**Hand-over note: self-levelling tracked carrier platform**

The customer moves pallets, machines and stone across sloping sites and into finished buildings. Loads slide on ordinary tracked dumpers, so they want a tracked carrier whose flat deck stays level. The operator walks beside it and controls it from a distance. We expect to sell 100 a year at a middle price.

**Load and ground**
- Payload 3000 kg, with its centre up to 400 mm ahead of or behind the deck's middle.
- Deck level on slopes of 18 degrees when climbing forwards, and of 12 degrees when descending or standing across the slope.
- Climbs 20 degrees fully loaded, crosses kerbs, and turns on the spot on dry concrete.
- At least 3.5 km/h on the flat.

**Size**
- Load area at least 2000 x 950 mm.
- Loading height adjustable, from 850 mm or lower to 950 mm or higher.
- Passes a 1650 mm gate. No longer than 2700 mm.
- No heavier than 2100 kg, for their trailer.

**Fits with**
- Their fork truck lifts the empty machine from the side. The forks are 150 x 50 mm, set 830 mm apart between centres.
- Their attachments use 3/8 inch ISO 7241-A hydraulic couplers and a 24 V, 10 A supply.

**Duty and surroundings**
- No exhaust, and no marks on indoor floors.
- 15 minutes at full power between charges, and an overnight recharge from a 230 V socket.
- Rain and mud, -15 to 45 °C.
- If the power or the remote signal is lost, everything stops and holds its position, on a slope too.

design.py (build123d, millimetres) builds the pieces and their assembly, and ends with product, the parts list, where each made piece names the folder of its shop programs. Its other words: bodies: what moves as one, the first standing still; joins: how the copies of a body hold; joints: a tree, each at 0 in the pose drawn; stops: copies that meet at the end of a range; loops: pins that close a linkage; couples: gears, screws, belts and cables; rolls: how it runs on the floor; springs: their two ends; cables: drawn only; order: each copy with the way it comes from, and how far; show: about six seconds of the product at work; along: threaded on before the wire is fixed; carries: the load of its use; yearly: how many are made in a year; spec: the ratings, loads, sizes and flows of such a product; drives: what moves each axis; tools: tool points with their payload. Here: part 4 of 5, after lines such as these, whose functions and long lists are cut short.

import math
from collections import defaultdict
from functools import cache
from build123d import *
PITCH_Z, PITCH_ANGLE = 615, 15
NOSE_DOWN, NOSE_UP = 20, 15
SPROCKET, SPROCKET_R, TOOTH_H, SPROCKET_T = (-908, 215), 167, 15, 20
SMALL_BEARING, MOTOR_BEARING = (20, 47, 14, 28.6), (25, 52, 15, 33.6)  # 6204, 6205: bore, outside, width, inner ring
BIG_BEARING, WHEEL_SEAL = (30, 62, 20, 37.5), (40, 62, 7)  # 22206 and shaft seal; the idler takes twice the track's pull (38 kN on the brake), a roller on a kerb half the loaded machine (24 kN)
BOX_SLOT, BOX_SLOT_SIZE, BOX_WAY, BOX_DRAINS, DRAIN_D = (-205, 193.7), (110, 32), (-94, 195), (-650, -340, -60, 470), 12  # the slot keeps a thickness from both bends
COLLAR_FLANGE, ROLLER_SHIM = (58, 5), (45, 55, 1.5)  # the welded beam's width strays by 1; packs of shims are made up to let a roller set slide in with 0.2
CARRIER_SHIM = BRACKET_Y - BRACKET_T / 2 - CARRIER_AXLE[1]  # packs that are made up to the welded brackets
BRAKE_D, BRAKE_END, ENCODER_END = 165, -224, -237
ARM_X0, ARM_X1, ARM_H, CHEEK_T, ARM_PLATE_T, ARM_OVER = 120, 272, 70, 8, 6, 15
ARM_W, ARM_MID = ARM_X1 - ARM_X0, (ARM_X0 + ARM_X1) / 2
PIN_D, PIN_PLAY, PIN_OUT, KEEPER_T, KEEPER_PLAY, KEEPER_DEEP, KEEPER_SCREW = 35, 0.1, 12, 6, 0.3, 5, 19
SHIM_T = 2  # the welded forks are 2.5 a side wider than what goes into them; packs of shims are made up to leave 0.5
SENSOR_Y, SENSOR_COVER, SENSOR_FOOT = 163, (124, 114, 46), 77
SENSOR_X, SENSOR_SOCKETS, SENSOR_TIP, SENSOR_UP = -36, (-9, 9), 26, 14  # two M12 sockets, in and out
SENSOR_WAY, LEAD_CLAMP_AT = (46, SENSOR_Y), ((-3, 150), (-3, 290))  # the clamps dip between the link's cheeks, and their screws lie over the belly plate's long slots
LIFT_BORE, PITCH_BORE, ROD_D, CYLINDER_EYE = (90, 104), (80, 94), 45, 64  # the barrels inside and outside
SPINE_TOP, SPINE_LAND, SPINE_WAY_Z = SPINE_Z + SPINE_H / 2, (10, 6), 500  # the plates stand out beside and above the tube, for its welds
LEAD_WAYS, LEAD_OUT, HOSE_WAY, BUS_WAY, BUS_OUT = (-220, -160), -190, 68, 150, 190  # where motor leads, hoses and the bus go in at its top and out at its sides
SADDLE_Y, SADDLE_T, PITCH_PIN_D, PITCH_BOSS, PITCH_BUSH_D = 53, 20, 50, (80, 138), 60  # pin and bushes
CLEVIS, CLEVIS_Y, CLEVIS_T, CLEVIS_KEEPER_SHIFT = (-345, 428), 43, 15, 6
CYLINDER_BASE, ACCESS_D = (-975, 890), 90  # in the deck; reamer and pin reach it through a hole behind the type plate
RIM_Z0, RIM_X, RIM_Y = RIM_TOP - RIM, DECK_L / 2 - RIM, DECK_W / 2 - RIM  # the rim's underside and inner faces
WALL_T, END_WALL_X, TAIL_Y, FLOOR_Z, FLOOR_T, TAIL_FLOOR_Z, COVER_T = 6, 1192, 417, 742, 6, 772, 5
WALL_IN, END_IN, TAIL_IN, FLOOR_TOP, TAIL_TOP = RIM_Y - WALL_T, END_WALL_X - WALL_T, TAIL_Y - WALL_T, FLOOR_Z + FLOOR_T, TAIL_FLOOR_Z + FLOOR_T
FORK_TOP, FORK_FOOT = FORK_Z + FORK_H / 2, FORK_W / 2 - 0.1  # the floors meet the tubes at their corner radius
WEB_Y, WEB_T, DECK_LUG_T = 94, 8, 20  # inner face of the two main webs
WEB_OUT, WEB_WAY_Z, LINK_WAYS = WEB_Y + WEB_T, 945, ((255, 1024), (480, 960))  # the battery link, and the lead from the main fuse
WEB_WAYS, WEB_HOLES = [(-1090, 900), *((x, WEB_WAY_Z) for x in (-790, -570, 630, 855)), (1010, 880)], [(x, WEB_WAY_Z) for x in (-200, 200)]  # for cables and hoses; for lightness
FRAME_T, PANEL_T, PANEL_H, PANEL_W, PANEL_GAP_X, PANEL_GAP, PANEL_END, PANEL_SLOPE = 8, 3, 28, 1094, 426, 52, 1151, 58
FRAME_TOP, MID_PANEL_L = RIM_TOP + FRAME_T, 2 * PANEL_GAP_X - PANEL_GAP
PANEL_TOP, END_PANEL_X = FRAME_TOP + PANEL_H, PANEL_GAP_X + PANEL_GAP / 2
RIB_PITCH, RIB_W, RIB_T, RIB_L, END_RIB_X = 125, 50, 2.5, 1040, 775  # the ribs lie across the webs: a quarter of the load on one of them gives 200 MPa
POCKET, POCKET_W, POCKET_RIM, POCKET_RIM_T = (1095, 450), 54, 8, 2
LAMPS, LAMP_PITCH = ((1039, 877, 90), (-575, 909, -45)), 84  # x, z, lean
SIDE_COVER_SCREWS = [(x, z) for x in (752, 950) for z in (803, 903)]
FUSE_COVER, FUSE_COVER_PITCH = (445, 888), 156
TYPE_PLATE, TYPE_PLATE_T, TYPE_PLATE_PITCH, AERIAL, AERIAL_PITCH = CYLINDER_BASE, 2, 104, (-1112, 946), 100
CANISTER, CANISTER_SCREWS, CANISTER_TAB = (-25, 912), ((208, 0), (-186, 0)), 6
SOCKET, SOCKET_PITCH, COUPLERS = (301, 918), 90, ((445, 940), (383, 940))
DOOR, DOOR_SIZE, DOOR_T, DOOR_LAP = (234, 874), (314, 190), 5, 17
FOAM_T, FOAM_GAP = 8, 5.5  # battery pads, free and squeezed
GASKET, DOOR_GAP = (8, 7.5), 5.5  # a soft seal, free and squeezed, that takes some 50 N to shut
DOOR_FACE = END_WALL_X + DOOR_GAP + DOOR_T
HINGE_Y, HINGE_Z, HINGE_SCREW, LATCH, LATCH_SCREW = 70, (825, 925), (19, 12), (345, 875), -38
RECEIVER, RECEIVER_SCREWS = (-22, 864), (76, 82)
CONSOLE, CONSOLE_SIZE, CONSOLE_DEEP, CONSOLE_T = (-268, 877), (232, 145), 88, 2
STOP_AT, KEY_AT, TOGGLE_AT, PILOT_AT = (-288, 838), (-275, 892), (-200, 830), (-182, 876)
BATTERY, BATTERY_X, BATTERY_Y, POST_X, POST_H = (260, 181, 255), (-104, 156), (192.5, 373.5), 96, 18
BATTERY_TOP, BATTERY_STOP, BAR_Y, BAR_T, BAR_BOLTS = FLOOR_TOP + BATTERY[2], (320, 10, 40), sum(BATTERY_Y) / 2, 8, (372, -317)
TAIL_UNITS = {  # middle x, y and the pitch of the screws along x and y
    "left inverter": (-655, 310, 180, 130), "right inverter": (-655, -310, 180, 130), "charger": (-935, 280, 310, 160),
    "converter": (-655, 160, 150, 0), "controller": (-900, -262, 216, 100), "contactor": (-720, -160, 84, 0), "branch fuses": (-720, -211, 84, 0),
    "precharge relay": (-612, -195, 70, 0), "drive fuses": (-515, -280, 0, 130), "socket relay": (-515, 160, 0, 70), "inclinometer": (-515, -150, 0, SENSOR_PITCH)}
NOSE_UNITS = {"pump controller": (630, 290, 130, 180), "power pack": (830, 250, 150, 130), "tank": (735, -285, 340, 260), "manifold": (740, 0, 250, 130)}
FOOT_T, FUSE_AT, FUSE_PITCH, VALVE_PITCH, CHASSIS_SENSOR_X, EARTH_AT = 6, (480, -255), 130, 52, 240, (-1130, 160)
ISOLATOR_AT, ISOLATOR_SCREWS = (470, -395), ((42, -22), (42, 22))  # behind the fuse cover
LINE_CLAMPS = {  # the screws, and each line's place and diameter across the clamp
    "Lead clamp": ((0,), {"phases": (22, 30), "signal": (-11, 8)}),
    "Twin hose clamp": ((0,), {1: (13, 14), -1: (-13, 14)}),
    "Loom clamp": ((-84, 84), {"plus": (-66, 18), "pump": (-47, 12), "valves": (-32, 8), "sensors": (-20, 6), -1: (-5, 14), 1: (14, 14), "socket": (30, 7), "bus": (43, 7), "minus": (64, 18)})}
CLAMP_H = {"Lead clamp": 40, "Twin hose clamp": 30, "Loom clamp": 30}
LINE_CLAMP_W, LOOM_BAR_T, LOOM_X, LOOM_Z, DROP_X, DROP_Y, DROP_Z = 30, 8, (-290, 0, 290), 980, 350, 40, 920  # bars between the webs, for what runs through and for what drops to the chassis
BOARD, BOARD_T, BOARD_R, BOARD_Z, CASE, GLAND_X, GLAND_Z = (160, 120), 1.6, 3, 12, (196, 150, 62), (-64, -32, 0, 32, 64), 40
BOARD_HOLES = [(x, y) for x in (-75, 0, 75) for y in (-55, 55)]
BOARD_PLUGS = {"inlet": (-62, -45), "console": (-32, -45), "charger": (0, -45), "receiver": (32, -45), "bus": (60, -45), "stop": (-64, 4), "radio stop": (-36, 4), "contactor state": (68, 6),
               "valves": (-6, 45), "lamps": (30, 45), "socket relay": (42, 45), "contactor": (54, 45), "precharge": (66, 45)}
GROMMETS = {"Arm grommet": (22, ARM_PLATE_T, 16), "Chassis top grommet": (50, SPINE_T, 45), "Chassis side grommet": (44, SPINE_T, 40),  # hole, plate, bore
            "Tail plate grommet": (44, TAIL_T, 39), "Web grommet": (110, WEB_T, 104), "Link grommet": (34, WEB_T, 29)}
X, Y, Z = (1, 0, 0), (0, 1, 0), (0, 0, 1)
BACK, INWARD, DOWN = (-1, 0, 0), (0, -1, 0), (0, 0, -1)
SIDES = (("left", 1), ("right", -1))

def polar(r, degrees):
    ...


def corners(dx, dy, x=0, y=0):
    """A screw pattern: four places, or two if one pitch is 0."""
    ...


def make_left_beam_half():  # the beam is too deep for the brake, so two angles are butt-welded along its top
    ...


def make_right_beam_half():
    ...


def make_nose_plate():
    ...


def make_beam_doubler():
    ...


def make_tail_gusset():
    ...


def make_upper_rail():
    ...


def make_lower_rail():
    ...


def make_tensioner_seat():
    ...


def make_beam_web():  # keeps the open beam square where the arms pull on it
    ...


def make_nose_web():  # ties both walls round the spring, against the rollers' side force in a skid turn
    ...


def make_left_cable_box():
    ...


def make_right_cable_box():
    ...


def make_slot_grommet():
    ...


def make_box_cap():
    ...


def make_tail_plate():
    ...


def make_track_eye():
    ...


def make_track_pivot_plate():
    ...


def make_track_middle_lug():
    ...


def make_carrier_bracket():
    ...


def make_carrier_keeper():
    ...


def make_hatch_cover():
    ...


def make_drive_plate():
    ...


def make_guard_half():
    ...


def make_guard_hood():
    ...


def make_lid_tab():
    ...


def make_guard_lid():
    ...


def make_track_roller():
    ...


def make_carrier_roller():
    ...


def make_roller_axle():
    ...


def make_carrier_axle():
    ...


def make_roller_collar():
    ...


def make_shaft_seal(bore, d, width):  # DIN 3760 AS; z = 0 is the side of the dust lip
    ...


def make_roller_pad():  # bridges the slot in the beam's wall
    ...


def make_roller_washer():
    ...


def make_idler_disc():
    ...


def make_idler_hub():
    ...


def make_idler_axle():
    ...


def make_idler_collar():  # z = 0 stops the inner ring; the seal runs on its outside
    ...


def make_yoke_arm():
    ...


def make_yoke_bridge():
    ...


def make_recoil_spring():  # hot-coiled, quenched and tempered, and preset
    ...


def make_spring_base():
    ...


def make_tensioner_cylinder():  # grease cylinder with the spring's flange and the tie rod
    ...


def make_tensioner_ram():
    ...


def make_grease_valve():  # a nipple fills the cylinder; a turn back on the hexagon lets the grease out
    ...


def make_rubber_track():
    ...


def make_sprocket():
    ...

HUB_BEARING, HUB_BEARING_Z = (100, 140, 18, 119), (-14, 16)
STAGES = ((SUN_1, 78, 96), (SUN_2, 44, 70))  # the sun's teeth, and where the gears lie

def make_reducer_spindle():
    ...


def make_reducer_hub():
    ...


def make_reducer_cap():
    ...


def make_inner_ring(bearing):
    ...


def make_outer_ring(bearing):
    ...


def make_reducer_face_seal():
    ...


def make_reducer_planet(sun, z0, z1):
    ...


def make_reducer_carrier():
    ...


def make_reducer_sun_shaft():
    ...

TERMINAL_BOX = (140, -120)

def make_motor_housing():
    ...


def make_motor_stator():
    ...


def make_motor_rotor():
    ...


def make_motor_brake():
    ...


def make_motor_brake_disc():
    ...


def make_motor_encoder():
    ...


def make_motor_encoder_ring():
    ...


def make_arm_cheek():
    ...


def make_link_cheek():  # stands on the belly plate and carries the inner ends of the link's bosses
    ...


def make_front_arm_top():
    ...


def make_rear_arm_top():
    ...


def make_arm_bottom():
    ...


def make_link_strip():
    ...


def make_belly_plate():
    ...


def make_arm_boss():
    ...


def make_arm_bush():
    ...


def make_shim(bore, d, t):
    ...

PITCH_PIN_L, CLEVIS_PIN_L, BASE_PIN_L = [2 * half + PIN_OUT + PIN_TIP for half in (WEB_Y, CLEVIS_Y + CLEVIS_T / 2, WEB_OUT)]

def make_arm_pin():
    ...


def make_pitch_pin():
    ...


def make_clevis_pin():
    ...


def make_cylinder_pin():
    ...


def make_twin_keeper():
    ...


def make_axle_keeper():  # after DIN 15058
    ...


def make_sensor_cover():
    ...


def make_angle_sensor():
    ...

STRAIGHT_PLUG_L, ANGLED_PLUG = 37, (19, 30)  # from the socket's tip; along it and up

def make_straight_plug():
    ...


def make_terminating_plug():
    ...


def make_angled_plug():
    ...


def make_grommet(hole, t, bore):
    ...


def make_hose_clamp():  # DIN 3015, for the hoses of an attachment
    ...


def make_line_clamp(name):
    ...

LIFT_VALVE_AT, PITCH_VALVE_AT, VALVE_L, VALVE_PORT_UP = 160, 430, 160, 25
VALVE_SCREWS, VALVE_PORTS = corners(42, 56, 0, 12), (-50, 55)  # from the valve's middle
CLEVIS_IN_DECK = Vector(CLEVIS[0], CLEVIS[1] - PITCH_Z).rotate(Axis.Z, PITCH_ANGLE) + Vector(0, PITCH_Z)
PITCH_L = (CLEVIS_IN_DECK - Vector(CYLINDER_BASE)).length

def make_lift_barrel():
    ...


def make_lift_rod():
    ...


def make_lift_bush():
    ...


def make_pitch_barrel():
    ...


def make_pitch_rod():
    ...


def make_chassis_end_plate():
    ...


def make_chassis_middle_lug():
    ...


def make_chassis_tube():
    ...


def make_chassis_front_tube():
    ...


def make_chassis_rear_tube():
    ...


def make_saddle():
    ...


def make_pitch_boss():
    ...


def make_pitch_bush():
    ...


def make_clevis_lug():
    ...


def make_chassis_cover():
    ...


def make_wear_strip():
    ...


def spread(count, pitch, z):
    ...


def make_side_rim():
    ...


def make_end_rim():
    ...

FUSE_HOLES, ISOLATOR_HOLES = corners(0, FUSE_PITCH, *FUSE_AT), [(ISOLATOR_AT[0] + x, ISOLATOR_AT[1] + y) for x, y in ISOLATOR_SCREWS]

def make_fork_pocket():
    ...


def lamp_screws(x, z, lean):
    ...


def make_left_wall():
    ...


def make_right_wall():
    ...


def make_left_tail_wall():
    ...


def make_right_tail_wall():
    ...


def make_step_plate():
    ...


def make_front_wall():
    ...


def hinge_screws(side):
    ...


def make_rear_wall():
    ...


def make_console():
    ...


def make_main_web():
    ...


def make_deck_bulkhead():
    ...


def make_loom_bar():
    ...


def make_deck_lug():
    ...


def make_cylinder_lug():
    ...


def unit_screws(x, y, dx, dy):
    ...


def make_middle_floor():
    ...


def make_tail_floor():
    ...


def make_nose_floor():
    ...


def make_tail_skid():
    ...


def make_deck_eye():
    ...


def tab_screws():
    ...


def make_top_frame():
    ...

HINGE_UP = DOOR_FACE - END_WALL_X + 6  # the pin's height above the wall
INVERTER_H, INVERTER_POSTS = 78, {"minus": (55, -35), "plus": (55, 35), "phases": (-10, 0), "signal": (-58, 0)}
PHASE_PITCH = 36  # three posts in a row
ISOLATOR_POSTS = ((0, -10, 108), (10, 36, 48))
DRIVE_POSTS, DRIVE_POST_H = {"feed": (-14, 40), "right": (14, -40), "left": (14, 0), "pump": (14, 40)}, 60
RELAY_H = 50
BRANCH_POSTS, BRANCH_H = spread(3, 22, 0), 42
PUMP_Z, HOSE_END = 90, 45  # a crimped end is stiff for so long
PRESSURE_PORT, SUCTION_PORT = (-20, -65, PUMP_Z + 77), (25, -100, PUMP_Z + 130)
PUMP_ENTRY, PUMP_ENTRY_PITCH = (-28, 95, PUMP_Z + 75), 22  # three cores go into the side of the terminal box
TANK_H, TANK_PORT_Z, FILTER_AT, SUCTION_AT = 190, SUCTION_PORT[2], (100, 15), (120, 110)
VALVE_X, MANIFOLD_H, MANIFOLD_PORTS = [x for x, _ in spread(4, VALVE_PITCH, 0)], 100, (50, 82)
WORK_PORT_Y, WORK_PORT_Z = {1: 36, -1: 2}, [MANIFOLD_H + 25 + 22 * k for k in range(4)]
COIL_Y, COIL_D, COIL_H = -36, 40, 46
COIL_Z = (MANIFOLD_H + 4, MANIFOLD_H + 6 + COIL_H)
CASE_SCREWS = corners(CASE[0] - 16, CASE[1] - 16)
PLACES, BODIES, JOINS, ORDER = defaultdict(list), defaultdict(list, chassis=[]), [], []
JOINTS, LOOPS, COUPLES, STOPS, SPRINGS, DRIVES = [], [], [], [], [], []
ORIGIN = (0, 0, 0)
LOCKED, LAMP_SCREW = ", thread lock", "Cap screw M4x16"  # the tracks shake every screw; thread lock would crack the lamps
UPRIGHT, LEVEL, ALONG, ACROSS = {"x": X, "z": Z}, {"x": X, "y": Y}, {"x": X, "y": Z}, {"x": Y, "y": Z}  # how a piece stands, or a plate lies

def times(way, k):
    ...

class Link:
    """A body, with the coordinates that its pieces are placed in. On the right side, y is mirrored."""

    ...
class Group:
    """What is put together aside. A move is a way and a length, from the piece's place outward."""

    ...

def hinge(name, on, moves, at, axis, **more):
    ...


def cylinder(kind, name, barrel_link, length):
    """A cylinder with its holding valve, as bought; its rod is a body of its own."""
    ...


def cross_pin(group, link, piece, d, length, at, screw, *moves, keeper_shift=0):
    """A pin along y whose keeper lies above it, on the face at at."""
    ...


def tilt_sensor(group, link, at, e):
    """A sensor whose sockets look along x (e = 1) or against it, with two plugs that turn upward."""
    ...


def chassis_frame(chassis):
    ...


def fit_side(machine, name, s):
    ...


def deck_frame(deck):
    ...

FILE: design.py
def fit_equipment(box, deck):
    def screwed(piece, unit, floor, **axes):
        box.put(deck.copy(piece, (*unit[:2], floor), **axes), Z, 400)
        box.screws("Cap screw M6x12", [(x, y, floor + FOOT_T) for x, y in unit_screws(*unit)], Z, 400)

    for name, piece in (("left inverter", "Inverter"), ("right inverter", "Inverter"), ("charger", "Charger"), ("converter", "Converter"), ("contactor", "Contactor"), ("branch fuses", "Branch fuses"),
                        ("precharge relay", "Precharge relay"), ("drive fuses", "Drive fuses")):
        screwed(piece, TAIL_UNITS[name], TAIL_TOP)
    screwed("Socket relay", TAIL_UNITS["socket relay"], TAIL_TOP, x=Y, z=Z)
    tilt_sensor(box, deck, (*TAIL_UNITS["inclinometer"][:2], TAIL_TOP), -1)
    cx, cy = TAIL_UNITS["controller"][:2]
    case = Group("controller", deck, deck.copy("Controller case", (cx, cy, TAIL_TOP)))
    for s in (1, -1):
        case.screws("Cable gland", [(cx + x, cy + s * CASE[1] / 2, TAIL_TOP + GLAND_Z) for x in GLAND_X], times(Y, s), 20)
    case.put(deck.copy("Controller board", (cx, cy, TAIL_TOP + BOARD_Z)), Z, 70)
    case.screws("Cap screw M3x6", [(cx + x, cy + y, TAIL_TOP + BOARD_Z + BOARD_T) for x, y in BOARD_HOLES], Z, 70)
    case.put(deck.copy("Controller lid", (cx, cy, TAIL_TOP + CASE[2])), Z, 20)
    case.screws("Button screw M4x12", [(cx + x, cy + y, TAIL_TOP + CASE[2] + 4) for x, y in CASE_SCREWS], Z, 20)
    box.put(case, Z, 400)
    box.screws("Cap screw M6x12", [(x, y, TAIL_TOP + FOOT_T) for x, y in unit_screws(*TAIL_UNITS["controller"])], Z, 400)
    box.put(deck.copy("Main fuse", (*FUSE_AT, FORK_TOP), x=Y, z=Z), X, 30, Z, 300)
    box.put(deck.copy("Battery isolator", (*ISOLATOR_AT, FORK_TOP)), X, 40, Z, 300)
    box.screws("Cap screw M6x12", [(x, y, FORK_TOP + FOOT_T) for x, y in FUSE_HOLES + ISOLATOR_HOLES], Z, 300)
    clamps = [("Loom clamp", x, 0, LOOM_Z, 1) for x in LOOM_X] + [(piece, e * DROP_X, s * DROP_Y, DROP_Z, s) for piece, e in (("Twin hose clamp", 1), ("Lead clamp", -1)) for s in (1, -1)]
    for piece, x, y, z, s in clamps:
        box.put(deck.copy(piece, (x, y, z - CLAMP_H[piece] / 2), y=times(Y, s), z=Z), Z, 200)
        box.screws(f"Cap screw M6x{CLAMP_H[piece] + 10}", [(x, y + screw, z + CLAMP_H[piece] / 2) for screw in LINE_CLAMPS[piece][0]], Z, 200)
    screwed("Pump controller", NOSE_UNITS["pump controller"], FLOOR_TOP, x=Y, z=Z)
    for name, piece in (("power pack", "Power pack"), ("tank", "Oil tank"), ("manifold", "Valve manifold")):
        screwed(piece, NOSE_UNITS[name], FLOOR_TOP)
    for s in (1, -1):
        for x in BATTERY_X:
            for y in BATTERY_Y:
                box.put(deck.copy("Battery", (x, s * y, FLOOR_TOP)), Z, 400)
        bridge = deck.copy("Battery clamp", (0, s * BAR_Y, 0), **ALONG)
        clamp = Group(bridge + " set", deck, bridge)
        clamp.fix("glue", deck.copy("Battery pad", (sum(BATTERY_X) / 2, s * BAR_Y, BATTERY_TOP + FOAM_GAP - FOAM_T / 2)), DOWN, 200, bridge)
        box.put(clamp, Z, 300)
        box.screws("Cap screw M6x14", [(x, s * BAR_Y, FORK_TOP + BAR_T) for x in BAR_BOLTS], Z, 300)


def fit_walls(box, deck):
    for _, s in SIDES:
        half = Link(deck.body, deck.place, s)
        for x, z, lean in LAMPS:
            box.put(half.copy("Warning lamp", (x, RIM_Y, z), z=Y, x=(math.cos(math.radians(lean)), 0, math.sin(math.radians(lean)))), Y, 120, link=half)
            box.screws(LAMP_SCREW, [(sx, RIM_Y + 10, sz) for sx, sz in lamp_screws(x, z, lean)], Y, 120, half)
    outward = {"z": Y, "x": X}
    box.put(deck.copy("Side cover", (0, RIM_Y + COVER_T / 2, 0), **ALONG), Y, 120)
    box.screws("Thumb screw", [(x, RIM_Y + COVER_T, z) for x, z in SIDE_COVER_SCREWS], Y, 120)
    box.put(deck.copy("Document canister", (CANISTER[0], RIM_Y, CANISTER[1]), **outward), Y, 120)
    box.screws("Button screw M6x12", [(CANISTER[0] + x, RIM_Y + CANISTER_TAB, CANISTER[1] - z) for x, z in CANISTER_SCREWS], Y, 120)
    box.put(deck.copy("Accessory socket", (SOCKET[0], RIM_Y, SOCKET[1]), **outward), Y, 120)
    box.screws("Cap screw M5x45", [(x, RIM_Y + 36, z) for x, z in corners(0, SOCKET_PITCH, *SOCKET)], Y, 120)
    for piece, (x, z), aside in zip(("Coupler socket", "Coupler plug"), COUPLERS, (50, -20)):
        box.put(deck.copy(piece, (x, RIM_Y, z), **outward), Y, 120)
        box.put(deck.copy("Lock nut M20", (x, WALL_IN, z), z=INWARD, x=Z), INWARD, 25, X, aside, Z, 200)
    box.put(deck.copy("Fuse cover", (FUSE_COVER[0], -RIM_Y - COVER_T / 2, FUSE_COVER[1]), **ALONG), INWARD, 120)
    box.screws("Thumb screw", [(x, -RIM_Y - COVER_T, z) for x, z in corners(FUSE_COVER_PITCH, 0, *FUSE_COVER)], INWARD, 120)
    box.put(deck.copy("Type plate", (TYPE_PLATE[0], -TAIL_Y - TYPE_PLATE_T / 2, TYPE_PLATE[1]), **ALONG), INWARD, 160)
    box.screws("Button screw M4x8", [(x, -TAIL_Y - TYPE_PLATE_T, z) for x, z in corners(TYPE_PLATE_PITCH, TYPE_PLATE_PITCH, *TYPE_PLATE)], INWARD, 160)
    box.put(deck.copy("Aerial", (AERIAL[0], -TAIL_Y, AERIAL[1]), z=INWARD, x=X), INWARD, 160)
    box.screws("Button screw M4x8", [(x, -TAIL_Y - 4, z) for x, z in corners(AERIAL_PITCH, 0, *AERIAL)], INWARD, 160)


def fit_tail(box, deck):
    rearward = {"z": BACK, "x": Y}
    box.put(deck.copy("Radio receiver", (-END_WALL_X, *RECEIVER), **rearward), BACK, 40)
    box.screws("Cap screw M5x20", [(-END_WALL_X - 14, *p) for p in corners(*RECEIVER_SCREWS, *RECEIVER)], BACK, 40)
    panel_x, head = CONSOLE_DEEP - END_IN - CONSOLE_T, deck.other("stop button")
    for piece, at, d in (("Stop button", STOP_AT, 22), ("Key switch", KEY_AT, 22), ("Selector switch", TOGGLE_AT, 12), ("Pilot lamp", PILOT_AT, 12)):
        parts = [deck.copy(piece, (panel_x, *at), **rearward)] + [head.copy("Stop button head", (panel_x, *at), **rearward) for _ in range(at == STOP_AT)]
        box.put(parts, BACK, 140)
        box.put(deck.copy(f"Panel nut M{d}", (panel_x, *at), **rearward), X, 35, Z, 300)
        if d == 22:
            box.put(contacts := deck.copy("Contact block", (panel_x, *at), **rearward), X, 10, Z, 300)
            JOINS.append([contacts, parts[0], "snap"])
    JOINTS.append({"name": "stop", "type": "slide", "on": deck.body, "moves": head.body, "at": deck.point((panel_x, *STOP_AT)), "axis": deck.way(X), "range": [0, 6],
                   "holds_by": ["Stop button-1", "Stop button head-1"]})
    door, lever = deck.other("tail door"), deck.other("latch")
    leaf = door.copy("Tail door", (DOOR_T / 2 - DOOR_FACE, 0, 0), **ACROSS)
    door_set = Group("tail door set", door, leaf)
    door_set.fix("glue", door.copy("Door gasket", (-END_WALL_X - DOOR_GAP, 0, 0), **ACROSS), X, 20, leaf)
    latch = door_set.put([link.copy(piece, (-DOOR_FACE, *LATCH), **rearward) for link, piece in ((door, "Latch housing"), (lever, "Latch lever"))], BACK, 40)
    door_set.screws("Button screw M5x12", [(-DOOR_FACE - 6, LATCH[0] + LATCH_SCREW, LATCH[1])], BACK, 40)
    for z in HINGE_Z:
        door_set.put([link.copy(piece, (-END_WALL_X, HINGE_Y, z), **rearward) for link, piece in ((deck, "Hinge frame leaf"), (door, "Hinge door leaf"))], BACK, 40)
    door_set.screws("Button screw M5x12", [(-END_WALL_X - HINGE_UP, *p) for p in hinge_screws(1)], BACK, 40)
    box.put(door_set, BACK, 60)
    box.screws("Button screw M5x25", [(-END_WALL_X - HINGE_UP, *p) for p in hinge_screws(-1)], BACK, 60)
    box.put(cam := lever.copy("Latch cam", (-DOOR_FACE, *LATCH), **rearward), X, 100, Z, 300)
    JOINS.append([cam, latch[1], "press"])  # the cam sits on a square, held by the latch's own screw
    hinge("door", deck, door, (-END_WALL_X - HINGE_UP, HINGE_Y, DOOR[1]), deck.way(Z), range=[0, 110], after={"latch": 90}, holds_by="hand")
    hinge("latch", door, lever, (-DOOR_FACE, *LATCH), deck.way(X), range=[0, 90], holds_by=latch)


def fit_panels(machine, deck):
    for k, (piece, ribs, rib_x, e) in enumerate((("Middle panel", 6, 0, 1), *[("End panel", 5, END_RIB_X, e) for e in (1, -1)]), 1):
        sheet = deck.copy(piece, (0, 0, PANEL_TOP), x=times(X, e), z=Z)
        panel_set = Group(f"panel set {k}", deck, sheet)
        for x, z in spread(ribs, RIB_PITCH, (FRAME_TOP + PANEL_TOP - PANEL_T) / 2):
            panel_set.weld(deck.copy("Panel rib", (e * rib_x + x, 0, z), x=Y, z=Z), DOWN, 40, sheet)
        for s in (1, -1) if rib_x else ():
            panel_set.weld(deck.copy("Pocket rim", (e * POCKET[0], s * POCKET[1], PANEL_TOP)), Z, 40, sheet)
        machine.put(panel_set, Z, 60, link=deck)
    machine.screws("Button screw M6x10", [(*p, FRAME_TOP + PANEL_T) for p in tab_screws()], Z, 60, deck)


def fit_deck(machine, chassis):
    deck = Link("deck", Pos(0, 0, PITCH_Z) * Rot(0, PITCH_ANGLE, 0) * Pos(0, 0, -PITCH_Z))
    hinge("pitch", chassis, deck, (0, 0, PITCH_Z), Y, range=[-NOSE_UP - PITCH_ANGLE, NOSE_DOWN - PITCH_ANGLE])
    base, way = (CYLINDER_BASE[0], 0, CYLINDER_BASE[1]), CLEVIS_IN_DECK - Vector(CYLINDER_BASE)
    barrel_link = Link("pitch barrel", deck.at(base, x=INWARD, y=(way.X, 0, way.Y)))
    hinge("pitch barrel pivot", deck, barrel_link, base, Y)
    parts = cylinder("Pitch", "pitch", barrel_link, PITCH_L)
    LOOPS.append({"between": ["pitch rod", chassis.body], "at": [CLEVIS[0], 0, CLEVIS[1]], "axis": list(Y)})
    # Bore 80 less rod 45 on a lever of 278 to 392: 188 and 230 bar at the least lever.
    DRIVES.append({"joint": "pitch", "by": parts, "rated": 18000, "peak": 22000, "speed": 4, "brake": True})
    box = Group("deck box", deck)
    box.put(deck_frame(deck))
    for s in (1, -1):
        for piece, places in (("Web grommet", WEB_WAYS), ("Link grommet", LINK_WAYS)):
            box.put([deck.copy(piece, (x, s * (WEB_Y + WEB_T / 2), z), z=Y, x=X) for x, z in places], times(Y, -s), 30, DOWN, 20)
    box.put(parts, DOWN, 400)
    cross_pin(box, Link(deck.body, deck.place, -1), "Cylinder pin", PIN_D, BASE_PIN_L, (base[0], WEB_OUT, base[2]), "Cap screw M8x30", Z, 400)
    fit_walls(box, deck)
    fit_tail(box, deck)
    fit_equipment(box, deck)
    machine.put(box, Z, 800)
    machine.put([deck.copy("Pitch shim", (0, s * (WEB_Y - DECK_LUG_T), PITCH_Z), z=times(Y, -s), x=X) for s in (1, -1)], BACK, 400, link=chassis)
    cross_pin(machine, deck, "Pitch pin", PITCH_PIN_D, PITCH_PIN_L, (0, WEB_Y, PITCH_Z), "Cap screw M8x20", Y, 800)
    cross_pin(machine, chassis, "Clevis pin", PIN_D, CLEVIS_PIN_L, (CLEVIS[0], CLEVIS_Y + CLEVIS_T / 2, CLEVIS[1]), "Cap screw M8x20", Z, 150, Y, 800, keeper_shift=CLEVIS_KEEPER_SHIFT)
    fit_panels(machine, deck)
    return deck, barrel_link


CHASSIS = Link("chassis")
MACHINE = Group("machine", CHASSIS)
MACHINE.put(chassis_frame(CHASSIS))
LEFT, RIGHT = (fit_side(MACHINE, name, s) for name, s in SIDES)
DECK, PITCH_CYLINDER = fit_deck(MACHINE, CHASSIS)


# ================================================================ cables and hoses
CABLES = []
CABLE, POSITIVE, HOSE = "black rubber", "red rubber", "dark grey rubber"
TRUNK, TRACK_LEAD, PUMP_LEAD, WORK_HOSE = 18, 14, 12, 14  # 95, 50 and 35 mm2; DN 6 to EN 857 2SC, 400 bar, which bears an inside radius of 75
CABLE_BEND, HOSE_BEND = 3.05, 6  # radii, in diameters


def way_points(*runs):
    """Each run is a link and the corners on it."""
    return [(link.body, Vector(link.point(p))) for link, *points in runs for p in points]


def cable(d, finish, *runs, bend=CABLE_BEND):
    lay(d, finish, way_points(*runs), bend)


def lay(d, finish, spots, bend=CABLE_BEND):
    """The line goes straight from corner to corner, and rounds each."""
    ways = [(b - a).normalized() for (_, a), (_, b) in zip(spots, spots[1:])]
    through = [(*spots[0], ways[0])]
    for (body, at), before, after in zip(spots[1:], ways, ways[1:]):
        reach = max(1, bend * d * math.tan(math.radians(before.get_angle(after)) / 2))
        through += [(body, at - before * reach, before), (body, at + after * reach, after)]
    through.append((*spots[-1], ways[-1]))
    CABLES.append({"d": d, "finish": finish, "through": [[body, [round(v, 2) for v in at], [round(v, 4) for v in way]] for body, at, way in through]})


def lead(d, finish, *points):
    cable(d, finish, (DECK, *points))


def hose(*runs, d=WORK_HOSE):
    cable(d, HOSE, *runs, bend=HOSE_BEND)


def trefoil(d, starts, *runs):
    """Three cores that are wrapped together along the runs; each comes from a start of its own."""
    spots = way_points(*runs)
    ways = [(b - a).normalized() for (_, a), (_, b) in zip(spots, spots[1:])]
    for start, turn in starts:
        aside, corners_of_core = Vector(DECK.way(Z)).rotate(Axis(ORIGIN, ways[0]), turn) * 0.58 * d, way_points(start)
        for (body, at), before, after in zip(spots, ways[:1] + ways, ways + ways[-1:]):
            mitre = aside - before * aside.dot(before + after) / before.dot(before + after)
            corners_of_core.append((body, at + mitre))
            aside = mitre - after * mitre.dot(after)
        lay(d, CABLE, corners_of_core)


def on_unit(name, dx, dy, up):
    x, y = (TAIL_UNITS | NOSE_UNITS)[name][:2]
    return x + dx, y + dy, (TAIL_TOP if name in TAIL_UNITS else FLOOR_TOP) + up


def off(p, dx=0, dy=0, dz=0):
    return p[0] + dx, p[1] + dy, p[2] + dz


def lug(post, way, d=16):
    """Where a flat lug leaves a post whose top is at post; way is in degrees from x."""
    return off(post, *polar(d / 2, way), -6)


def onto(post, z):
    """From the height z down onto an upright lug."""
    return [(*post[:2], z), post]


def up_from(post, z):
    return onto(post, z)[::-1]


def loom(line, *xs):
    """In a line's lane of the clamps between the webs."""
    return [(x, LINE_CLAMPS["Loom clamp"][1][line][0], LOOM_Z) for x in xs]


def across(x, z, s=1):
    """Through both webs, towards side s."""
    return [(x, e * s * (WEB_OUT + 28), z) for e in (-1, 1)]


def post(name, pole):
    x, y = INVERTER_POSTS[pole]
    return on_unit(name, *((-y, x) if name in NOSE_UNITS else (x, y)), INVERTER_H)


# 48 V: the battery's links; isolator, main fuse and contactor; a fuse and a lead for each inverter
POSTS, LINK_Z = sorted(x + s * POST_X for x in BATTERY_X for s in (1, -1)), BATTERY_TOP + POST_H / 2 + 1
for a, b, arch in [((POSTS[3], BATTERY_Y[0]), (POSTS[3], -BATTERY_Y[0]), 7), *[((POSTS[0], s * BATTERY_Y[0]), (POSTS[0], s * BATTERY_Y[1]), 15) for _, s in SIDES],
                   *[((POSTS[1], s * y), (POSTS[2], s * y), 0) for _, s in SIDES for y in BATTERY_Y]]:
    way = (Vector(b) - Vector(a)).normalized()
    start, end = Vector(*a, LINK_Z) + way * 11, Vector(*b, LINK_Z) - way * 11
    lead(TRUNK, CABLE, *map(tuple, [start, *([start + way * 45 + Vector(0, 0, arch), end - way * 45 + Vector(0, 0, arch)] if arch else []), end]))
BATTERY_PLUS, BATTERY_MINUS = [(POSTS[3], s * BATTERY_Y[1], LINK_Z) for s in (-1, 1)]
ISOLATOR_IN, ISOLATOR_OUT = [(ISOLATOR_AT[0] + x, ISOLATOR_AT[1] + y, FORK_TOP + top) for x, y, top in ISOLATOR_POSTS]
FUSE_IN, FUSE_OUT = [(FUSE_AT[0], FUSE_AT[1] + s * 35, FORK_TOP + 48) for s in (-1, 1)]
LIVE, SWITCHED = [on_unit("contactor", s * 18, 0, 104) for s in (1, -1)]
CONVERTER_FUSE, CHARGER_FUSE, BRANCH_FEED = [on_unit("branch fuses", *at, BRANCH_H) for at in BRANCH_POSTS]
FUSED = {name: on_unit("drive fuses", *at, DRIVE_POST_H) for name, at in DRIVE_POSTS.items()}
MINUS, (TRUNK_X, TRUNK_Z) = post("left inverter", "minus"), LINK_WAYS[1]
lead(TRUNK, POSITIVE, off(BATTERY_PLUS, 11), off(BATTERY_PLUS, 70, -4), off(lug(ISOLATOR_IN, 180), -60), lug(ISOLATOR_IN, 180))
lead(TRUNK, POSITIVE, lug(ISOLATOR_OUT, 90), lug(FUSE_IN, -90))
lead(TRUNK, POSITIVE, *up_from(FUSE_OUT, TRUNK_Z), (TRUNK_X + 6, -63, TRUNK_Z), *loom("plus", 340, -505), *onto(LIVE, 962))
lead(TRUNK, CABLE, off(BATTERY_MINUS, 11), off(BATTERY_MINUS, 90, -8), (TRUNK_X + 2, 300, 980), (TRUNK_X + 2, 180, TRUNK_Z), (TRUNK_X + 5, 64, TRUNK_Z), *loom("minus", 340, -560), (-545, 175, 976), (-530, 262, 854), lug(MINUS, -10, 18))
lead(TRUNK, POSITIVE, lug(SWITCHED, -90), (SWITCHED[0], -232, 880), *onto(FUSED["feed"], 900))
lead(TRACK_LEAD, POSITIVE, *up_from(FUSED["right"], 902), *onto(post("right inverter", "plus"), 902))
lead(TRACK_LEAD, POSITIVE, *up_from(FUSED["left"], 948), *across(-586, 948), (-572, 270, 940), *onto(post("left inverter", "plus"), 925))
lead(TRACK_LEAD, CABLE, *up_from(MINUS, 948), *across(-606, 948, -1), *onto(post("right inverter", "minus"), 948))
lead(PUMP_LEAD, POSITIVE, *up_from(FUSED["pump"], 950), (-545, -47, 950), *loom("pump", -400, 622), *onto(post("pump controller", "plus"), 975))
lead(PUMP_LEAD, CABLE, off(BATTERY_MINUS, 7, 9), off(BATTERY_MINUS, 50, 36), *onto(post("pump controller", "minus"), 960))
for k in (-1, 0, 1):
    entry = off(on_unit("power pack", *PUMP_ENTRY), 0, k * PUMP_ENTRY_PITCH)
    lead(PUMP_LEAD, CABLE, *up_from(off(post("pump controller", "phases"), -k * PHASE_PITCH), entry[2]), off(entry, -45), entry)
lead(10, POSITIVE, lug(LIVE, -90), *onto(BRANCH_FEED, 872))
lead(10, POSITIVE, on_unit("charger", 142, -50, 70), (-755, 230, 852), *across(-765, 925, -1), (-776, -192, 862), *onto(CHARGER_FUSE, 853))
lead(10, CABLE, on_unit("charger", 142, -25, 72), (-645, 252, 850), lug(MINUS, 200, 18))
lead(6, POSITIVE, on_unit("converter", -64, -10, 30), (-782, 150, 812), *across(-784, 908, -1), (-786, -208, 816), lug(CONVERTER_FUSE, 180, 12))
lead(6, CABLE, on_unit("converter", 64, 15, 30), (-558, 175, 808), (-598, 225, 850), lug(MINUS, -90, 18))
lead(4, POSITIVE, lug(CONVERTER_FUSE, -90, 12), (-742, -232, 814), (-665, -232, 814), on_unit("precharge relay", -26, -10, 36))
lead(4, POSITIVE, on_unit("precharge relay", 26, -10, 36), (-565, -208, 816), lug(FUSED["feed"], 120))
lead(4, "green rubber", on_unit("charger", -142, -70, 30), (-1105, 208, 806), (EARTH_AT[0] + 3, EARTH_AT[1] + 5, TAIL_TOP + 10))  # mains earth, on to the frame


# 24 V, signals and CAN: ten glands on the controller, two of them with inserts for several leads
def gland(plug, k, s, aside=0, up=0, out=46):
    """From a plug on the board out through a gland."""
    x, y = BOARD_PLUGS[plug]
    return [on_unit("controller", x, y, BOARD_Z + BOARD_T + 1), on_unit("controller", x, y, GLAND_Z + up),
            *[on_unit("controller", GLAND_X[k] + aside, s * (CASE[1] / 2 + more), GLAND_Z + up) for more in (-12 if aside else -3, out)]]


def behind_console(at, deep, more=26, dy=0, dz=0):
    return [(CONSOLE_DEEP - END_IN - CONSOLE_T + x, at[0] + dy, at[1] + dz) for x in (deep + more, deep)]


def to_receiver(dy, dz):
    return [(-1085 + 3 * dy, -135, 900 + 3 * (dy + dz)), (-1090 + 3 * dy, -60, 890 + 3 * (dy + dz)), *[(x - END_WALL_X, RECEIVER[0] + dy, RECEIVER[1] + dz) for x in (55, 14)]]


def tilt_plug(at, e, k):
    """The top of an angled plug on the tilt sensor at at."""
    return off(at, e * (SENSOR_TIP + ANGLED_PLUG[0]), SENSOR_SOCKETS[k], SENSOR_UP + ANGLED_PLUG[1])


RIGHT_SIGNAL, LEFT_SIGNAL, PUMP_SIGNAL = [post(name, "signal") for name in ("right inverter", "left inverter", "pump controller")]
CHASSIS_SENSOR_AT = (CHASSIS_SENSOR_X, 0, SPINE_TOP)
lead(7, CABLE, on_unit("converter", -64, 12, 30), (-800, 172, 812), *across(-812, 920, -1), (-900, -262, 905), *behind_console(KEY_AT, 47, 60, dz=8))
lead(6, CABLE, *gland("inlet", 0, -1), (-1020, -372, 880), *behind_console(KEY_AT, 47, dz=-8))
lead(7, CABLE, *gland("stop", 0, 1), (-1026, -150, 812), *behind_console(STOP_AT, 47, 28))  # four cores, for the button's two contacts
lead(7, CABLE, *gland("console", 1, -1), (-945, -380, 872), (-1000, -215, 868), *behind_console(TOGGLE_AT, 26, 28))
lead(4, CABLE, *behind_console(PILOT_AT, 26, 16)[::-1], *behind_console(TOGGLE_AT, 26, 16, dy=4, dz=4))
lead(7, CABLE, *gland("radio stop", 1, 1), (-1000, -130, 866), *to_receiver(-4, -2))  # four cores, for the receiver's two stop relays
lead(7, CABLE, *gland("receiver", 3, -1), (-875, -380, 888), (-1000, -190, 925), *to_receiver(4, -2))
lead(4, CABLE, (AERIAL[0], 10 - TAIL_Y, AERIAL[1]), (AERIAL[0], -394, AERIAL[1]), (-1080, -390, 968), (-1085, -190, 968), *to_receiver(0, 5))
lead(6, CABLE, *gland("charger", 2, -1), (-895, -380, 925), *across(-830, 935), (-772, 175, 920), (-765, 210, 872), on_unit("charger", 142, -70, 92))  # its contact opens the enable line on mains
lead(4, CABLE, *gland("contactor", 4, 1, -3, -3, 50), (-790, -140, 812), on_unit("contactor", -32, 10, 30))
lead(4, CABLE, *gland("contactor state", 4, 1, 3, 3, 36), (-790, -155, 835), on_unit("contactor", -32, -4, 60))
lead(4, CABLE, *gland("precharge", 4, 1, 3, -3, 43), (-800, -122, 796), (-672, -122, 796), (-665, -185, 808), on_unit("precharge relay", -26, 10, 30))
lead(4, CABLE, *gland("socket relay", 4, 1, -3, 3, 40), (-798, -125, 902), (-798, 118, 902), (-560, 116, 840), on_unit("socket relay", -20, -14, 40))
lead(7, CABLE, on_unit("converter", 64, -5, 30), on_unit("socket relay", -20, -5, 30))
lead(7, CABLE, *up_from(on_unit("socket relay", 0, 0, RELAY_H), 950), (-545, 30, 950), *loom("socket", -400, 80), (190, 30, LINK_WAYS[0][1] + 9), (LINK_WAYS[0][0] + 3, 35, LINK_WAYS[0][1] + 9), (LINK_WAYS[0][0] + 3, 150, LINK_WAYS[0][1] + 9),
     (308, 250, 1028), (308, 325, 1028), *[(SOCKET[0], y, SOCKET[1]) for y in (395, RIM_Y - 16)])
# the bus is one line: board (120 ohm), right inverter, deck sensor, left inverter, pump controller, chassis sensor, right arm, left arm (120 ohm)
lead(7, CABLE, *gland("bus", 4, -1), (-790, -378, 890), *onto(off(RIGHT_SIGNAL, 0, -22), 890))
lead(6, CABLE, *up_from(off(RIGHT_SIGNAL, 0, -8), 885), (-670, -250, 856), *onto(tilt_plug(on_unit("inclinometer", 0, 0, 0), -1, 0), 850))
lead(6, CABLE, *up_from(tilt_plug(on_unit("inclinometer", 0, 0, 0), -1, 1), 862), (-690, -135, 870), *across(-772, 958), *onto(off(LEFT_SIGNAL, 0, 8), 955))
lead(7, CABLE, *up_from(off(LEFT_SIGNAL, 0, 22), 975), (-790, 130, 978), (-792, 43, 982), *loom("bus", -600, 596), (602, 130, 955), *onto(off(PUMP_SIGNAL, -8), 955))
cable(6, CABLE, (DECK, *up_from(off(PUMP_SIGNAL, 8), 968), (612, 130, 968), (608, -20, 972), *loom("sensors", 520, 160), (70, -9, 900)), (CHASSIS, *onto(tilt_plug(CHASSIS_SENSOR_AT, -1, 1), 720)))

COIL_PLUGS = [[on_unit("manifold", x, COIL_Y - COIL_D / 2 - 17, z + COIL_H / 2) for x in VALVE_X] for z in COIL_Z]
lead(8, CABLE, *gland("valves", 2, 1, out=52), (-880, -135, 910), (-812, -140, 975), (-800, -32, 975), *loom("valves", -700, 440), (530, -30, 950), (570, -74, 900), off(COIL_PLUGS[0][0], -50, -1, 5), off(COIL_PLUGS[0][0], 0, -1, 5))
lead(6, CABLE, off(COIL_PLUGS[0][0], dz=-3), off(COIL_PLUGS[0][-1], 40, 0, -3), off(COIL_PLUGS[1][-1], 40), COIL_PLUGS[1][0])  # from coil to coil
for _, side in SIDES:  # lamps
    half, (front_x, front_z, _), (rear_x, rear_z, _) = Link(DECK.body, DECK.place, side), *LAMPS
    over = [(-835, -145, 880), (-792, -135, 940), (-790, 128, 940), (-760, 300, 1000)] if side > 0 else [(-880, -150, 880), (-850, -250, 980)]
    cable(6, CABLE, (DECK, *gland("lamps", 3, 1, 0, -3.2 * side, 42 + 6 * side), *over), (half, (-640, 375, 990), (rear_x, 380, rear_z + 42), (rear_x, 430, rear_z + 36), (rear_x, 440, rear_z), (rear_x, RIM_Y - 10, rear_z)))
    cable(6, CABLE, (half, (rear_x + 4, RIM_Y - 10, rear_z), (rear_x + 30, 445, rear_z), (-470, 418, 1000), (-380, 418, 1005), (-260, 440, 1030), (300, 440, 1030), (380, 420, 1005), (470, 420, 1005),
                     (950, 435, 985), (front_x, 435, front_z), (front_x, RIM_Y - 10, front_z)))


# hoses; their ends on the holding valves are banjos
def work_port(section, s, more):
    return [on_unit("manifold", VALVE_X[section] - HOSE_END - x, WORK_PORT_Y[s], WORK_PORT_Z[section]) for x in (0, more)]


LOOP_X = WEB_WAYS[-1][0] + 10
SUCTION_FROM, SUCTION_TO = on_unit("tank", SUCTION_AT[0], SUCTION_AT[1] + HOSE_END, TANK_PORT_Z), off(on_unit("power pack", *SUCTION_PORT), 0, -HOSE_END)
lead(22, HOSE, SUCTION_FROM, SUCTION_TO)
for port, z in ((off(on_unit("power pack", *PRESSURE_PORT), HOSE_END), MANIFOLD_PORTS[1]), (on_unit("tank", FILTER_AT[0] + 40 + HOSE_END, FILTER_AT[1], TANK_PORT_Z), MANIFOLD_PORTS[0])):
    end = on_unit("manifold", 130 + HOSE_END, 0, z)
    hose((DECK, port, (LOOP_X, *port[1:]), (LOOP_X, *end[1:]), end), d=16)
BANJO_X = 40 + WORK_HOSE / 2
for k, s in enumerate((1, -1)):
    port = (-s * BANJO_X, PITCH_VALVE_AT + VALVE_PORTS[k], PITCH_BORE[1] / 2 + VALVE_PORT_UP)
    hose((DECK, *work_port(3, s, 150), *loom(s, 460, -695)), (PITCH_CYLINDER, off(port, 0, -95 - 55 * k, 55), port))
    (cx, cz), (start, corner) = COUPLERS[k], work_port(2, s, 95 - 10 * s)
    hose((DECK, start, corner, (corner[0], 165 + 10 * s, 928), (cx, 305 + 15 * s, cz), (cx, RIM_Y - 26, cz)))

# from the drop clamps through the chassis to each side; the loops between the webs pay out what the pitch range takes
LIFT_LOOP = ((HOSE_WAY, 12, -45), (HOSE_WAY, 290, -55), (HOSE_WAY, 340, 95), (BANJO_X, 205, 143), (BANJO_X, LIFT_VALVE_AT + VALVE_PORTS[0], LIFT_BORE[1] / 2 + VALVE_PORT_UP))  # it rolls as the barrel swings
for number, ((name, side), links) in enumerate(zip(SIDES, (LEFT, RIGHT))):
    half, chassis, track, rear_arm = Link(DECK.body, DECK.place, side), links["chassis"], links["track"], links["arm"].other(f"{name} rear arm")
    for line, (aside, _) in LINE_CLAMPS["Lead clamp"][1].items():
        power, x, y, under = line == "phases", LEAD_CLAMP_AT[0][0] - ARM_MID + aside, DROP_Y + aside, -(ARM_H + CLAMP_H["Lead clamp"]) / 2
        terminal, dx = post("left inverter", line), 3 if power else -16
        rear_in = LEAD_WAYS[number] + dx
        end = [(-735, -90, 197), (SPROCKET[0] + TERMINAL_BOX[0], -98, 204)] if power else [(-715, -109, 195), (-740, -230, 212), (SPROCKET[0] + 50, ENCODER_END + 6, SPROCKET[1])]
        runs = ((half, (-545 if power else -572, y, DROP_Z), (rear_in - 10, y, DROP_Z), (rear_in - 10, 0, 770)),
                (chassis, (rear_in, -2, 650), (rear_in, -2, 540), (LEAD_OUT + dx, 50, 511), (LEAD_OUT + dx, 88, 490)),
                (rear_arm, (x, 45, under), (x, 330, under)),
                (track, (x + 3, -180, BOX_SLOT[1] - 1), (x - 5, end[0][1], BOX_SLOT[1] - 1), *end))
        if power:
            starts = [((half, *up_from(off(terminal, 0, dy), DROP_Z + dz)), turn) for dy, dz, turn in ((0, 8, 0), (PHASE_PITCH, -4, -120 * side), (-PHASE_PITCH, -4, 120 * side))]
            trefoil(TRACK_LEAD, starts, (half, (-590, 170, DROP_Z)), *runs)
        else:
            cable(8, CABLE, (half, *up_from(off(terminal, 0, -22), DROP_Z), (-600, 120, DROP_Z)), *runs)
    for s, e in ((1, -1), (-1, 1)):
        y, x = DROP_Y + LINE_CLAMPS["Twin hose clamp"][1][s][0], e * HOSE_WAY + 8 * side
        hose((half, *[(px, side * py, pz) for px, py, pz in work_port(number, s * side, 30 + 45 * number)], (420, y, DROP_Z), (x - 35, y, DROP_Z)),
             (chassis, (x, -10, 680), (x, -10, 548)), (links["barrel"], *[(e * px, py, pz) for px, py, pz in LIFT_LOOP]))


def to_arm_sensor(links, k):
    """From inside the chassis's front tube to a socket of an arm's sensor."""
    aside, way_x = SENSOR_SOCKETS[k], ARM_MID + SENSOR_WAY[0]
    plug, x, y = (ARM_MID + SENSOR_X + SENSOR_TIP + STRAIGHT_PLUG_L, SENSOR_Y + aside, ARM_H / 2 + SENSOR_UP), BUS_OUT + 0.4 * aside, SENSOR_Y + 0.4 * aside
    return (links["chassis"], (x, 40, 504), (x, 90, 497)), (links["arm"], (x, 30, -52), (way_x - 25 + aside, 70, -56), (way_x, y, -58 - 0.4 * aside), (way_x, y, plug[2]), plug)


cable(6, CABLE, (CHASSIS, *up_from(tilt_plug(CHASSIS_SENSOR_AT, -1, 0), 636), (BUS_WAY, 0, 636), (BUS_WAY, 0, 510)), *to_arm_sensor(RIGHT, 0))
lay(6, CABLE, way_points(*to_arm_sensor(RIGHT, 1))[::-1] + way_points(*to_arm_sensor(LEFT, 0)))

if __name__ == "__main__":
    assembly = Compound(children=[
        *[at * make_left_beam_half() for at in PLACES["Left beam half"]],  # Left beam half
        *[at * make_right_beam_half() for at in PLACES["Right beam half"]],  # Right beam half
        *[at * make_nose_plate() for at in PLACES["Nose plate"]],  # Nose plate
        *[at * make_beam_doubler() for at in PLACES["Beam doubler"]],  # Beam doubler
        *[at * make_tail_gusset() for at in PLACES["Tail gusset"]],  # Tail gusset
        *[at * make_upper_rail() for at in PLACES["Upper rail"]],  # Upper rail
        *[at * make_lower_rail() for at in PLACES["Lower rail"]],  # Lower rail
        *[at * make_tensioner_seat() for at in PLACES["Tensioner seat"]],  # Tensioner seat
        *[at * make_beam_web() for at in PLACES["Beam web"]],  # Beam web
        *[at * make_nose_web() for at in PLACES["Nose web"]],  # Nose web
        *[at * make_left_cable_box() for at in PLACES["Left cable box"]],  # Left cable box
        *[at * make_right_cable_box() for at in PLACES["Right cable box"]],  # Right cable box
        *[at * make_slot_grommet() for at in PLACES["Slot grommet"]],  # Slot grommet
        *[at * make_box_cap() for at in PLACES["Box cap"]],  # Box cap
        *[at * make_tail_plate() for at in PLACES["Tail plate"]],  # Tail plate
        *[at * make_track_eye() for at in PLACES["Track eye"]],  # Track eye
        *[at * make_track_pivot_plate() for at in PLACES["Track pivot plate"]],  # Track pivot plate
        *[at * make_track_middle_lug() for at in PLACES["Track middle lug"]],  # Track middle lug
        *[at * make_carrier_bracket() for at in PLACES["Carrier bracket"]],  # Carrier bracket
        *[at * make_carrier_keeper() for at in PLACES["Carrier keeper"]],  # Carrier keeper
        *[at * make_hatch_cover() for at in PLACES["Hatch cover"]],  # Hatch cover
        *[at * make_drive_plate() for at in PLACES["Drive plate"]],  # Drive plate
        *[at * make_guard_half() for at in PLACES["Guard half"]],  # Guard half
        *[at * make_guard_hood() for at in PLACES["Guard hood"]],  # Guard hood
        *[at * make_lid_tab() for at in PLACES["Lid tab"]],  # Lid tab
        *[at * make_guard_lid() for at in PLACES["Guard lid"]],  # Guard lid
        *[at * make_track_roller() for at in PLACES["Track roller"]],  # Track roller
        *[at * make_carrier_roller() for at in PLACES["Carrier roller"]],  # Carrier roller
        *[at * make_roller_axle() for at in PLACES["Roller axle"]],  # Roller axle
        *[at * make_carrier_axle() for at in PLACES["Carrier axle"]],  # Carrier axle
        *[at * make_roller_collar() for at in PLACES["Roller collar"]],  # Roller collar
        *[at * make_shaft_seal(*WHEEL_SEAL) for at in PLACES["Roller seal"]],  # Roller seal
        *[at * make_roller_pad() for at in PLACES["Roller pad"]],  # Roller pad
        *[at * make_shim(*ROLLER_SHIM) for at in PLACES["Roller shim"]],  # Roller shim
        *[at * make_shim(13, 26, CARRIER_SHIM) for at in PLACES["Carrier shim"]],  # Carrier shim
        *[at * make_roller_washer() for at in PLACES["Roller washer"]],  # Roller washer
        *[at * make_idler_disc() for at in PLACES["Idler disc"]],  # Idler disc
        *[at * make_idler_hub() for at in PLACES["Idler hub"]],  # Idler hub
        *[at * make_idler_axle() for at in PLACES["Idler axle"]],  # Idler axle
        *[at * make_idler_collar() for at in PLACES["Idler collar"]],  # Idler collar
        *[at * make_shaft_seal(*WHEEL_SEAL) for at in PLACES["Idler seal"]],  # Idler seal
        *[at * make_yoke_arm() for at in PLACES["Yoke arm"]],  # Yoke arm
        *[at * make_yoke_bridge() for at in PLACES["Yoke bridge"]],  # Yoke bridge
        *[at * make_recoil_spring() for at in PLACES["Recoil spring"]],  # Recoil spring
        *[at * make_spring_base() for at in PLACES["Spring base"]],  # Spring base
        *[at * make_tensioner_cylinder() for at in PLACES["Tensioner cylinder"]],  # Tensioner cylinder
        *[at * make_tensioner_ram() for at in PLACES["Tensioner ram"]],  # Tensioner ram
        *[at * make_grease_valve() for at in PLACES["Grease valve"]],  # Grease valve
        *[at * make_rubber_track() for at in PLACES["Rubber track"]],  # Rubber track
        *[at * make_sprocket() for at in PLACES["Sprocket"]],  # Sprocket
        *[at * make_reducer_spindle() for at in PLACES["Reducer spindle"]],  # Reducer spindle
        *[at * make_reducer_hub() for at in PLACES["Reducer hub"]],  # Reducer hub
        *[at * make_reducer_cap() for at in PLACES["Reducer cap"]],  # Reducer cap
        *[at * make_inner_ring(SMALL_BEARING) for at in PLACES["Bearing 6204 inner ring"]],  # Bearing 6204 inner ring
        *[at * make_inner_ring(BIG_BEARING) for at in PLACES["Bearing 22206 inner ring"]],  # Bearing 22206 inner ring
        *[at * make_inner_ring(MOTOR_BEARING) for at in PLACES["Motor bearing inner ring"]],  # Motor bearing inner ring
        *[at * make_inner_ring(HUB_BEARING) for at in PLACES["Reducer bearing inner ring"]],  # Reducer bearing inner ring
        *[at * make_outer_ring(SMALL_BEARING) for at in PLACES["Bearing 6204 outer ring"]],  # Bearing 6204 outer ring
        *[at * make_outer_ring(BIG_BEARING) for at in PLACES["Bearing 22206 outer ring"]],  # Bearing 22206 outer ring
        *[at * make_outer_ring(MOTOR_BEARING) for at in PLACES["Motor bearing outer ring"]],  # Motor bearing outer ring
        *[at * make_outer_ring(HUB_BEARING) for at in PLACES["Reducer bearing outer ring"]],  # Reducer bearing outer ring
        *[at * make_reducer_face_seal() for at in PLACES["Reducer face seal"]],  # Reducer face seal
        *[at * make_reducer_planet(*STAGES[0]) for at in PLACES["Reducer fast planet"]],  # Reducer fast planet
        *[at * make_reducer_planet(*STAGES[1]) for at in PLACES["Reducer slow planet"]],  # Reducer slow planet
        *[at * make_reducer_carrier() for at in PLACES["Reducer carrier"]],  # Reducer carrier
        *[at * make_reducer_sun_shaft() for at in PLACES["Reducer sun shaft"]],  # Reducer sun shaft
        *[at * make_motor_housing() for at in PLACES["Motor housing"]],  # Motor housing
        *[at * make_motor_stator() for at in PLACES["Motor stator"]],  # Motor stator
        *[at * make_motor_rotor() for at in PLACES["Motor rotor"]],  # Motor rotor
        *[at * make_motor_brake() for at in PLACES["Motor brake"]],  # Motor brake
        *[at * make_motor_brake_disc() for at in PLACES["Motor brake disc"]],  # Motor brake disc
        *[at * make_motor_encoder() for at in PLACES["Motor encoder"]],  # Motor encoder
        *[at * make_motor_encoder_ring() for at in PLACES["Motor encoder ring"]],  # Motor encoder ring
        *[at * make_arm_cheek() for at in PLACES["Arm cheek"]],  # Arm cheek
        *[at * make_link_cheek() for at in PLACES["Link cheek"]],  # Link cheek
        *[at * make_front_arm_top() for at in PLACES["Front arm top"]],  # Front arm top
        *[at * make_rear_arm_top() for at in PLACES["Rear arm top"]],  # Rear arm top
        *[at * make_arm_bottom() for at in PLACES["Arm bottom"]],  # Arm bottom
        *[at * make_link_strip() for at in PLACES["Link strip"]],  # Link strip
        *[at * make_belly_plate() for at in PLACES["Belly plate"]],  # Belly plate
        *[at * make_arm_boss() for at in PLACES["Arm boss"]],  # Arm boss
        *[at * make_arm_bush() for at in PLACES["Arm bush"]],  # Arm bush
        *[at * make_shim(PIN_D + 0.1, 45, SHIM_T) for at in PLACES["Arm shim"]],  # Arm shim
        *[at * make_shim(PITCH_PIN_D + 0.1, 62, SHIM_T) for at in PLACES["Pitch shim"]],  # Pitch shim
        *[at * make_arm_pin() for at in PLACES["Arm pin"]],  # Arm pin
        *[at * make_pitch_pin() for at in PLACES["Pitch pin"]],  # Pitch pin
        *[at * make_clevis_pin() for at in PLACES["Clevis pin"]],  # Clevis pin
        *[at * make_cylinder_pin() for at in PLACES["Cylinder pin"]],  # Cylinder pin
        *[at * make_twin_keeper() for at in PLACES["Twin keeper"]],  # Twin keeper
        *[at * make_axle_keeper() for at in PLACES["Axle keeper"]],  # Axle keeper
        *[at * make_sensor_cover() for at in PLACES["Sensor cover"]],  # Sensor cover
        *[at * make_angle_sensor() for at in PLACES["Angle sensor"]],  # Angle sensor
        *[at * make_straight_plug() for at in PLACES["Straight plug"]],  # Straight plug
        *[at * make_terminating_plug() for at in PLACES["Terminating plug"]],  # Terminating plug
        *[at * make_angled_plug() for at in PLACES["Angled plug"]],  # Angled plug
        *[at * make_grommet(*GROMMETS["Arm grommet"]) for at in PLACES["Arm grommet"]],  # Arm grommet
        *[at * make_grommet(*GROMMETS["Chassis side grommet"]) for at in PLACES["Chassis side grommet"]],  # Chassis side grommet
        *[at * make_grommet(*GROMMETS["Chassis top grommet"]) for at in PLACES["Chassis top grommet"]],  # Chassis top grommet
        *[at * make_grommet(*GROMMETS["Link grommet"]) for at in PLACES["Link grommet"]],  # Link grommet
        *[at * make_grommet(*GROMMETS["Tail plate grommet"]) for at in PLACES["Tail plate grommet"]],  # Tail plate grommet
        *[at * make_grommet(*GROMMETS["Web grommet"]) for at in PLACES["Web grommet"]],  # Web grommet
        *[at * make_hose_clamp() for at in PLACES["Hose clamp"]],  # Hose clamp
        *[at * make_line_clamp("Lead clamp") for at in PLACES["Lead clamp"]],  # Lead clamp
        *[at * make_line_clamp("Twin hose clamp") for at in PLACES["Twin hose clamp"]],  # Twin hose clamp
        *[at * make_line_clamp("Loom clamp") for at in PLACES["Loom clamp"]],  # Loom clamp
        *[at * make_lift_barrel() for at in PLACES["Lift barrel"]],  # Lift barrel
        *[at * make_lift_rod() for at in PLACES["Lift rod"]],  # Lift rod
        *[at * make_lift_bush() for at in PLACES["Lift bush"]],  # Lift bush
        *[at * make_pitch_barrel() for at in PLACES["Pitch barrel"]],  # Pitch barrel
        *[at * make_pitch_rod() for at in PLACES["Pitch rod"]],  # Pitch rod
        *[at * make_chassis_end_plate() for at in PLACES["Chassis end plate"]],  # Chassis end plate
        *[at * make_chassis_middle_lug() for at in PLACES["Chassis middle lug"]],  # Chassis middle lug
        *[at * make_chassis_tube() for at in PLACES["Chassis tube"]],  # Chassis tube
        *[at * make_chassis_front_tube() for at in PLACES["Chassis front tube"]],  # Chassis front tube
        *[at * make_chassis_rear_tube() for at in PLACES["Chassis rear tube"]],  # Chassis rear tube
        *[at * make_saddle() for at in PLACES["Saddle"]],  # Saddle
        *[at * make_pitch_boss() for at in PLACES["Pitch boss"]],  # Pitch boss
        *[at * make_pitch_bush() for at in PLACES["Pitch bush"]],  # Pitch bush
        *[at * make_clevis_lug() for at in PLACES["Clevis lug"]],  # Clevis lug
        *[at * make_chassis_cover() for at in PLACES["Chassis cover"]],  # Chassis cover
        *[at * make_wear_strip() for at in PLACES["Wear strip"]],  # Wear strip
        *[at * make_side_rim() for at in PLACES["Side rim"]],  # Side rim
        *[at * make_end_rim() for at in PLACES["End rim"]],  # End rim
        *[at * make_fork_pocket() for at in PLACES["Fork pocket"]],  # Fork pocket
        *[at * make_left_wall() for at in PLACES["Left wall"]],  # Left wall
        *[at * make_right_wall() for at in PLACES["Right wall"]],  # Right wall
        *[at * make_left_tail_wall() for at in PLACES["Left tail wall"]],  # Left tail wall
        *[at * make_right_tail_wall() for at in PLACES["Right tail wall"]],  # Right tail wall
        *[at * make_step_plate() for at in PLACES["Step plate"]],  # Step plate
        *[at * make_front_wall() for at in PLACES["Front wall"]],  # Front wall
        *[at * make_rear_wall() for at in PLACES["Rear wall"]],  # Rear wall
        *[at * make_console() for at in PLACES["Console"]],  # Console
        *[at * make_main_web() for at in PLACES["Main web"]],  # Main web
        *[at * make_deck_bulkhead() for at in PLACES["Deck bulkhead"]],  # Deck bulkhead
        *[at * make_loom_bar() for at in PLACES["Loom bar"]],  # Loom bar
        *[at * make_deck_lug() for at in PLACES["Deck lug"]],  # Deck lug
        *[at * make_cylinder_lug() for at in PLACES["Cylinder lug"]],  # Cylinder lug
        *[at * make_middle_floor() for at in PLACES["Middle floor"]],  # Middle floor
        *[at * make_tail_floor() for at in PLACES["Tail floor"]],  # Tail floor
        *[at * make_nose_floor() for at in PLACES["Nose floor"]],  # Nose floor
        *[at * make_tail_skid() for at in PLACES["Tail skid"]],  # Tail skid
        *[at * make_deck_eye() for at in PLACES["Deck eye"]],  # Deck eye
        *[at * make_top_frame() for at in PLACES["Top frame"]],  # Top frame
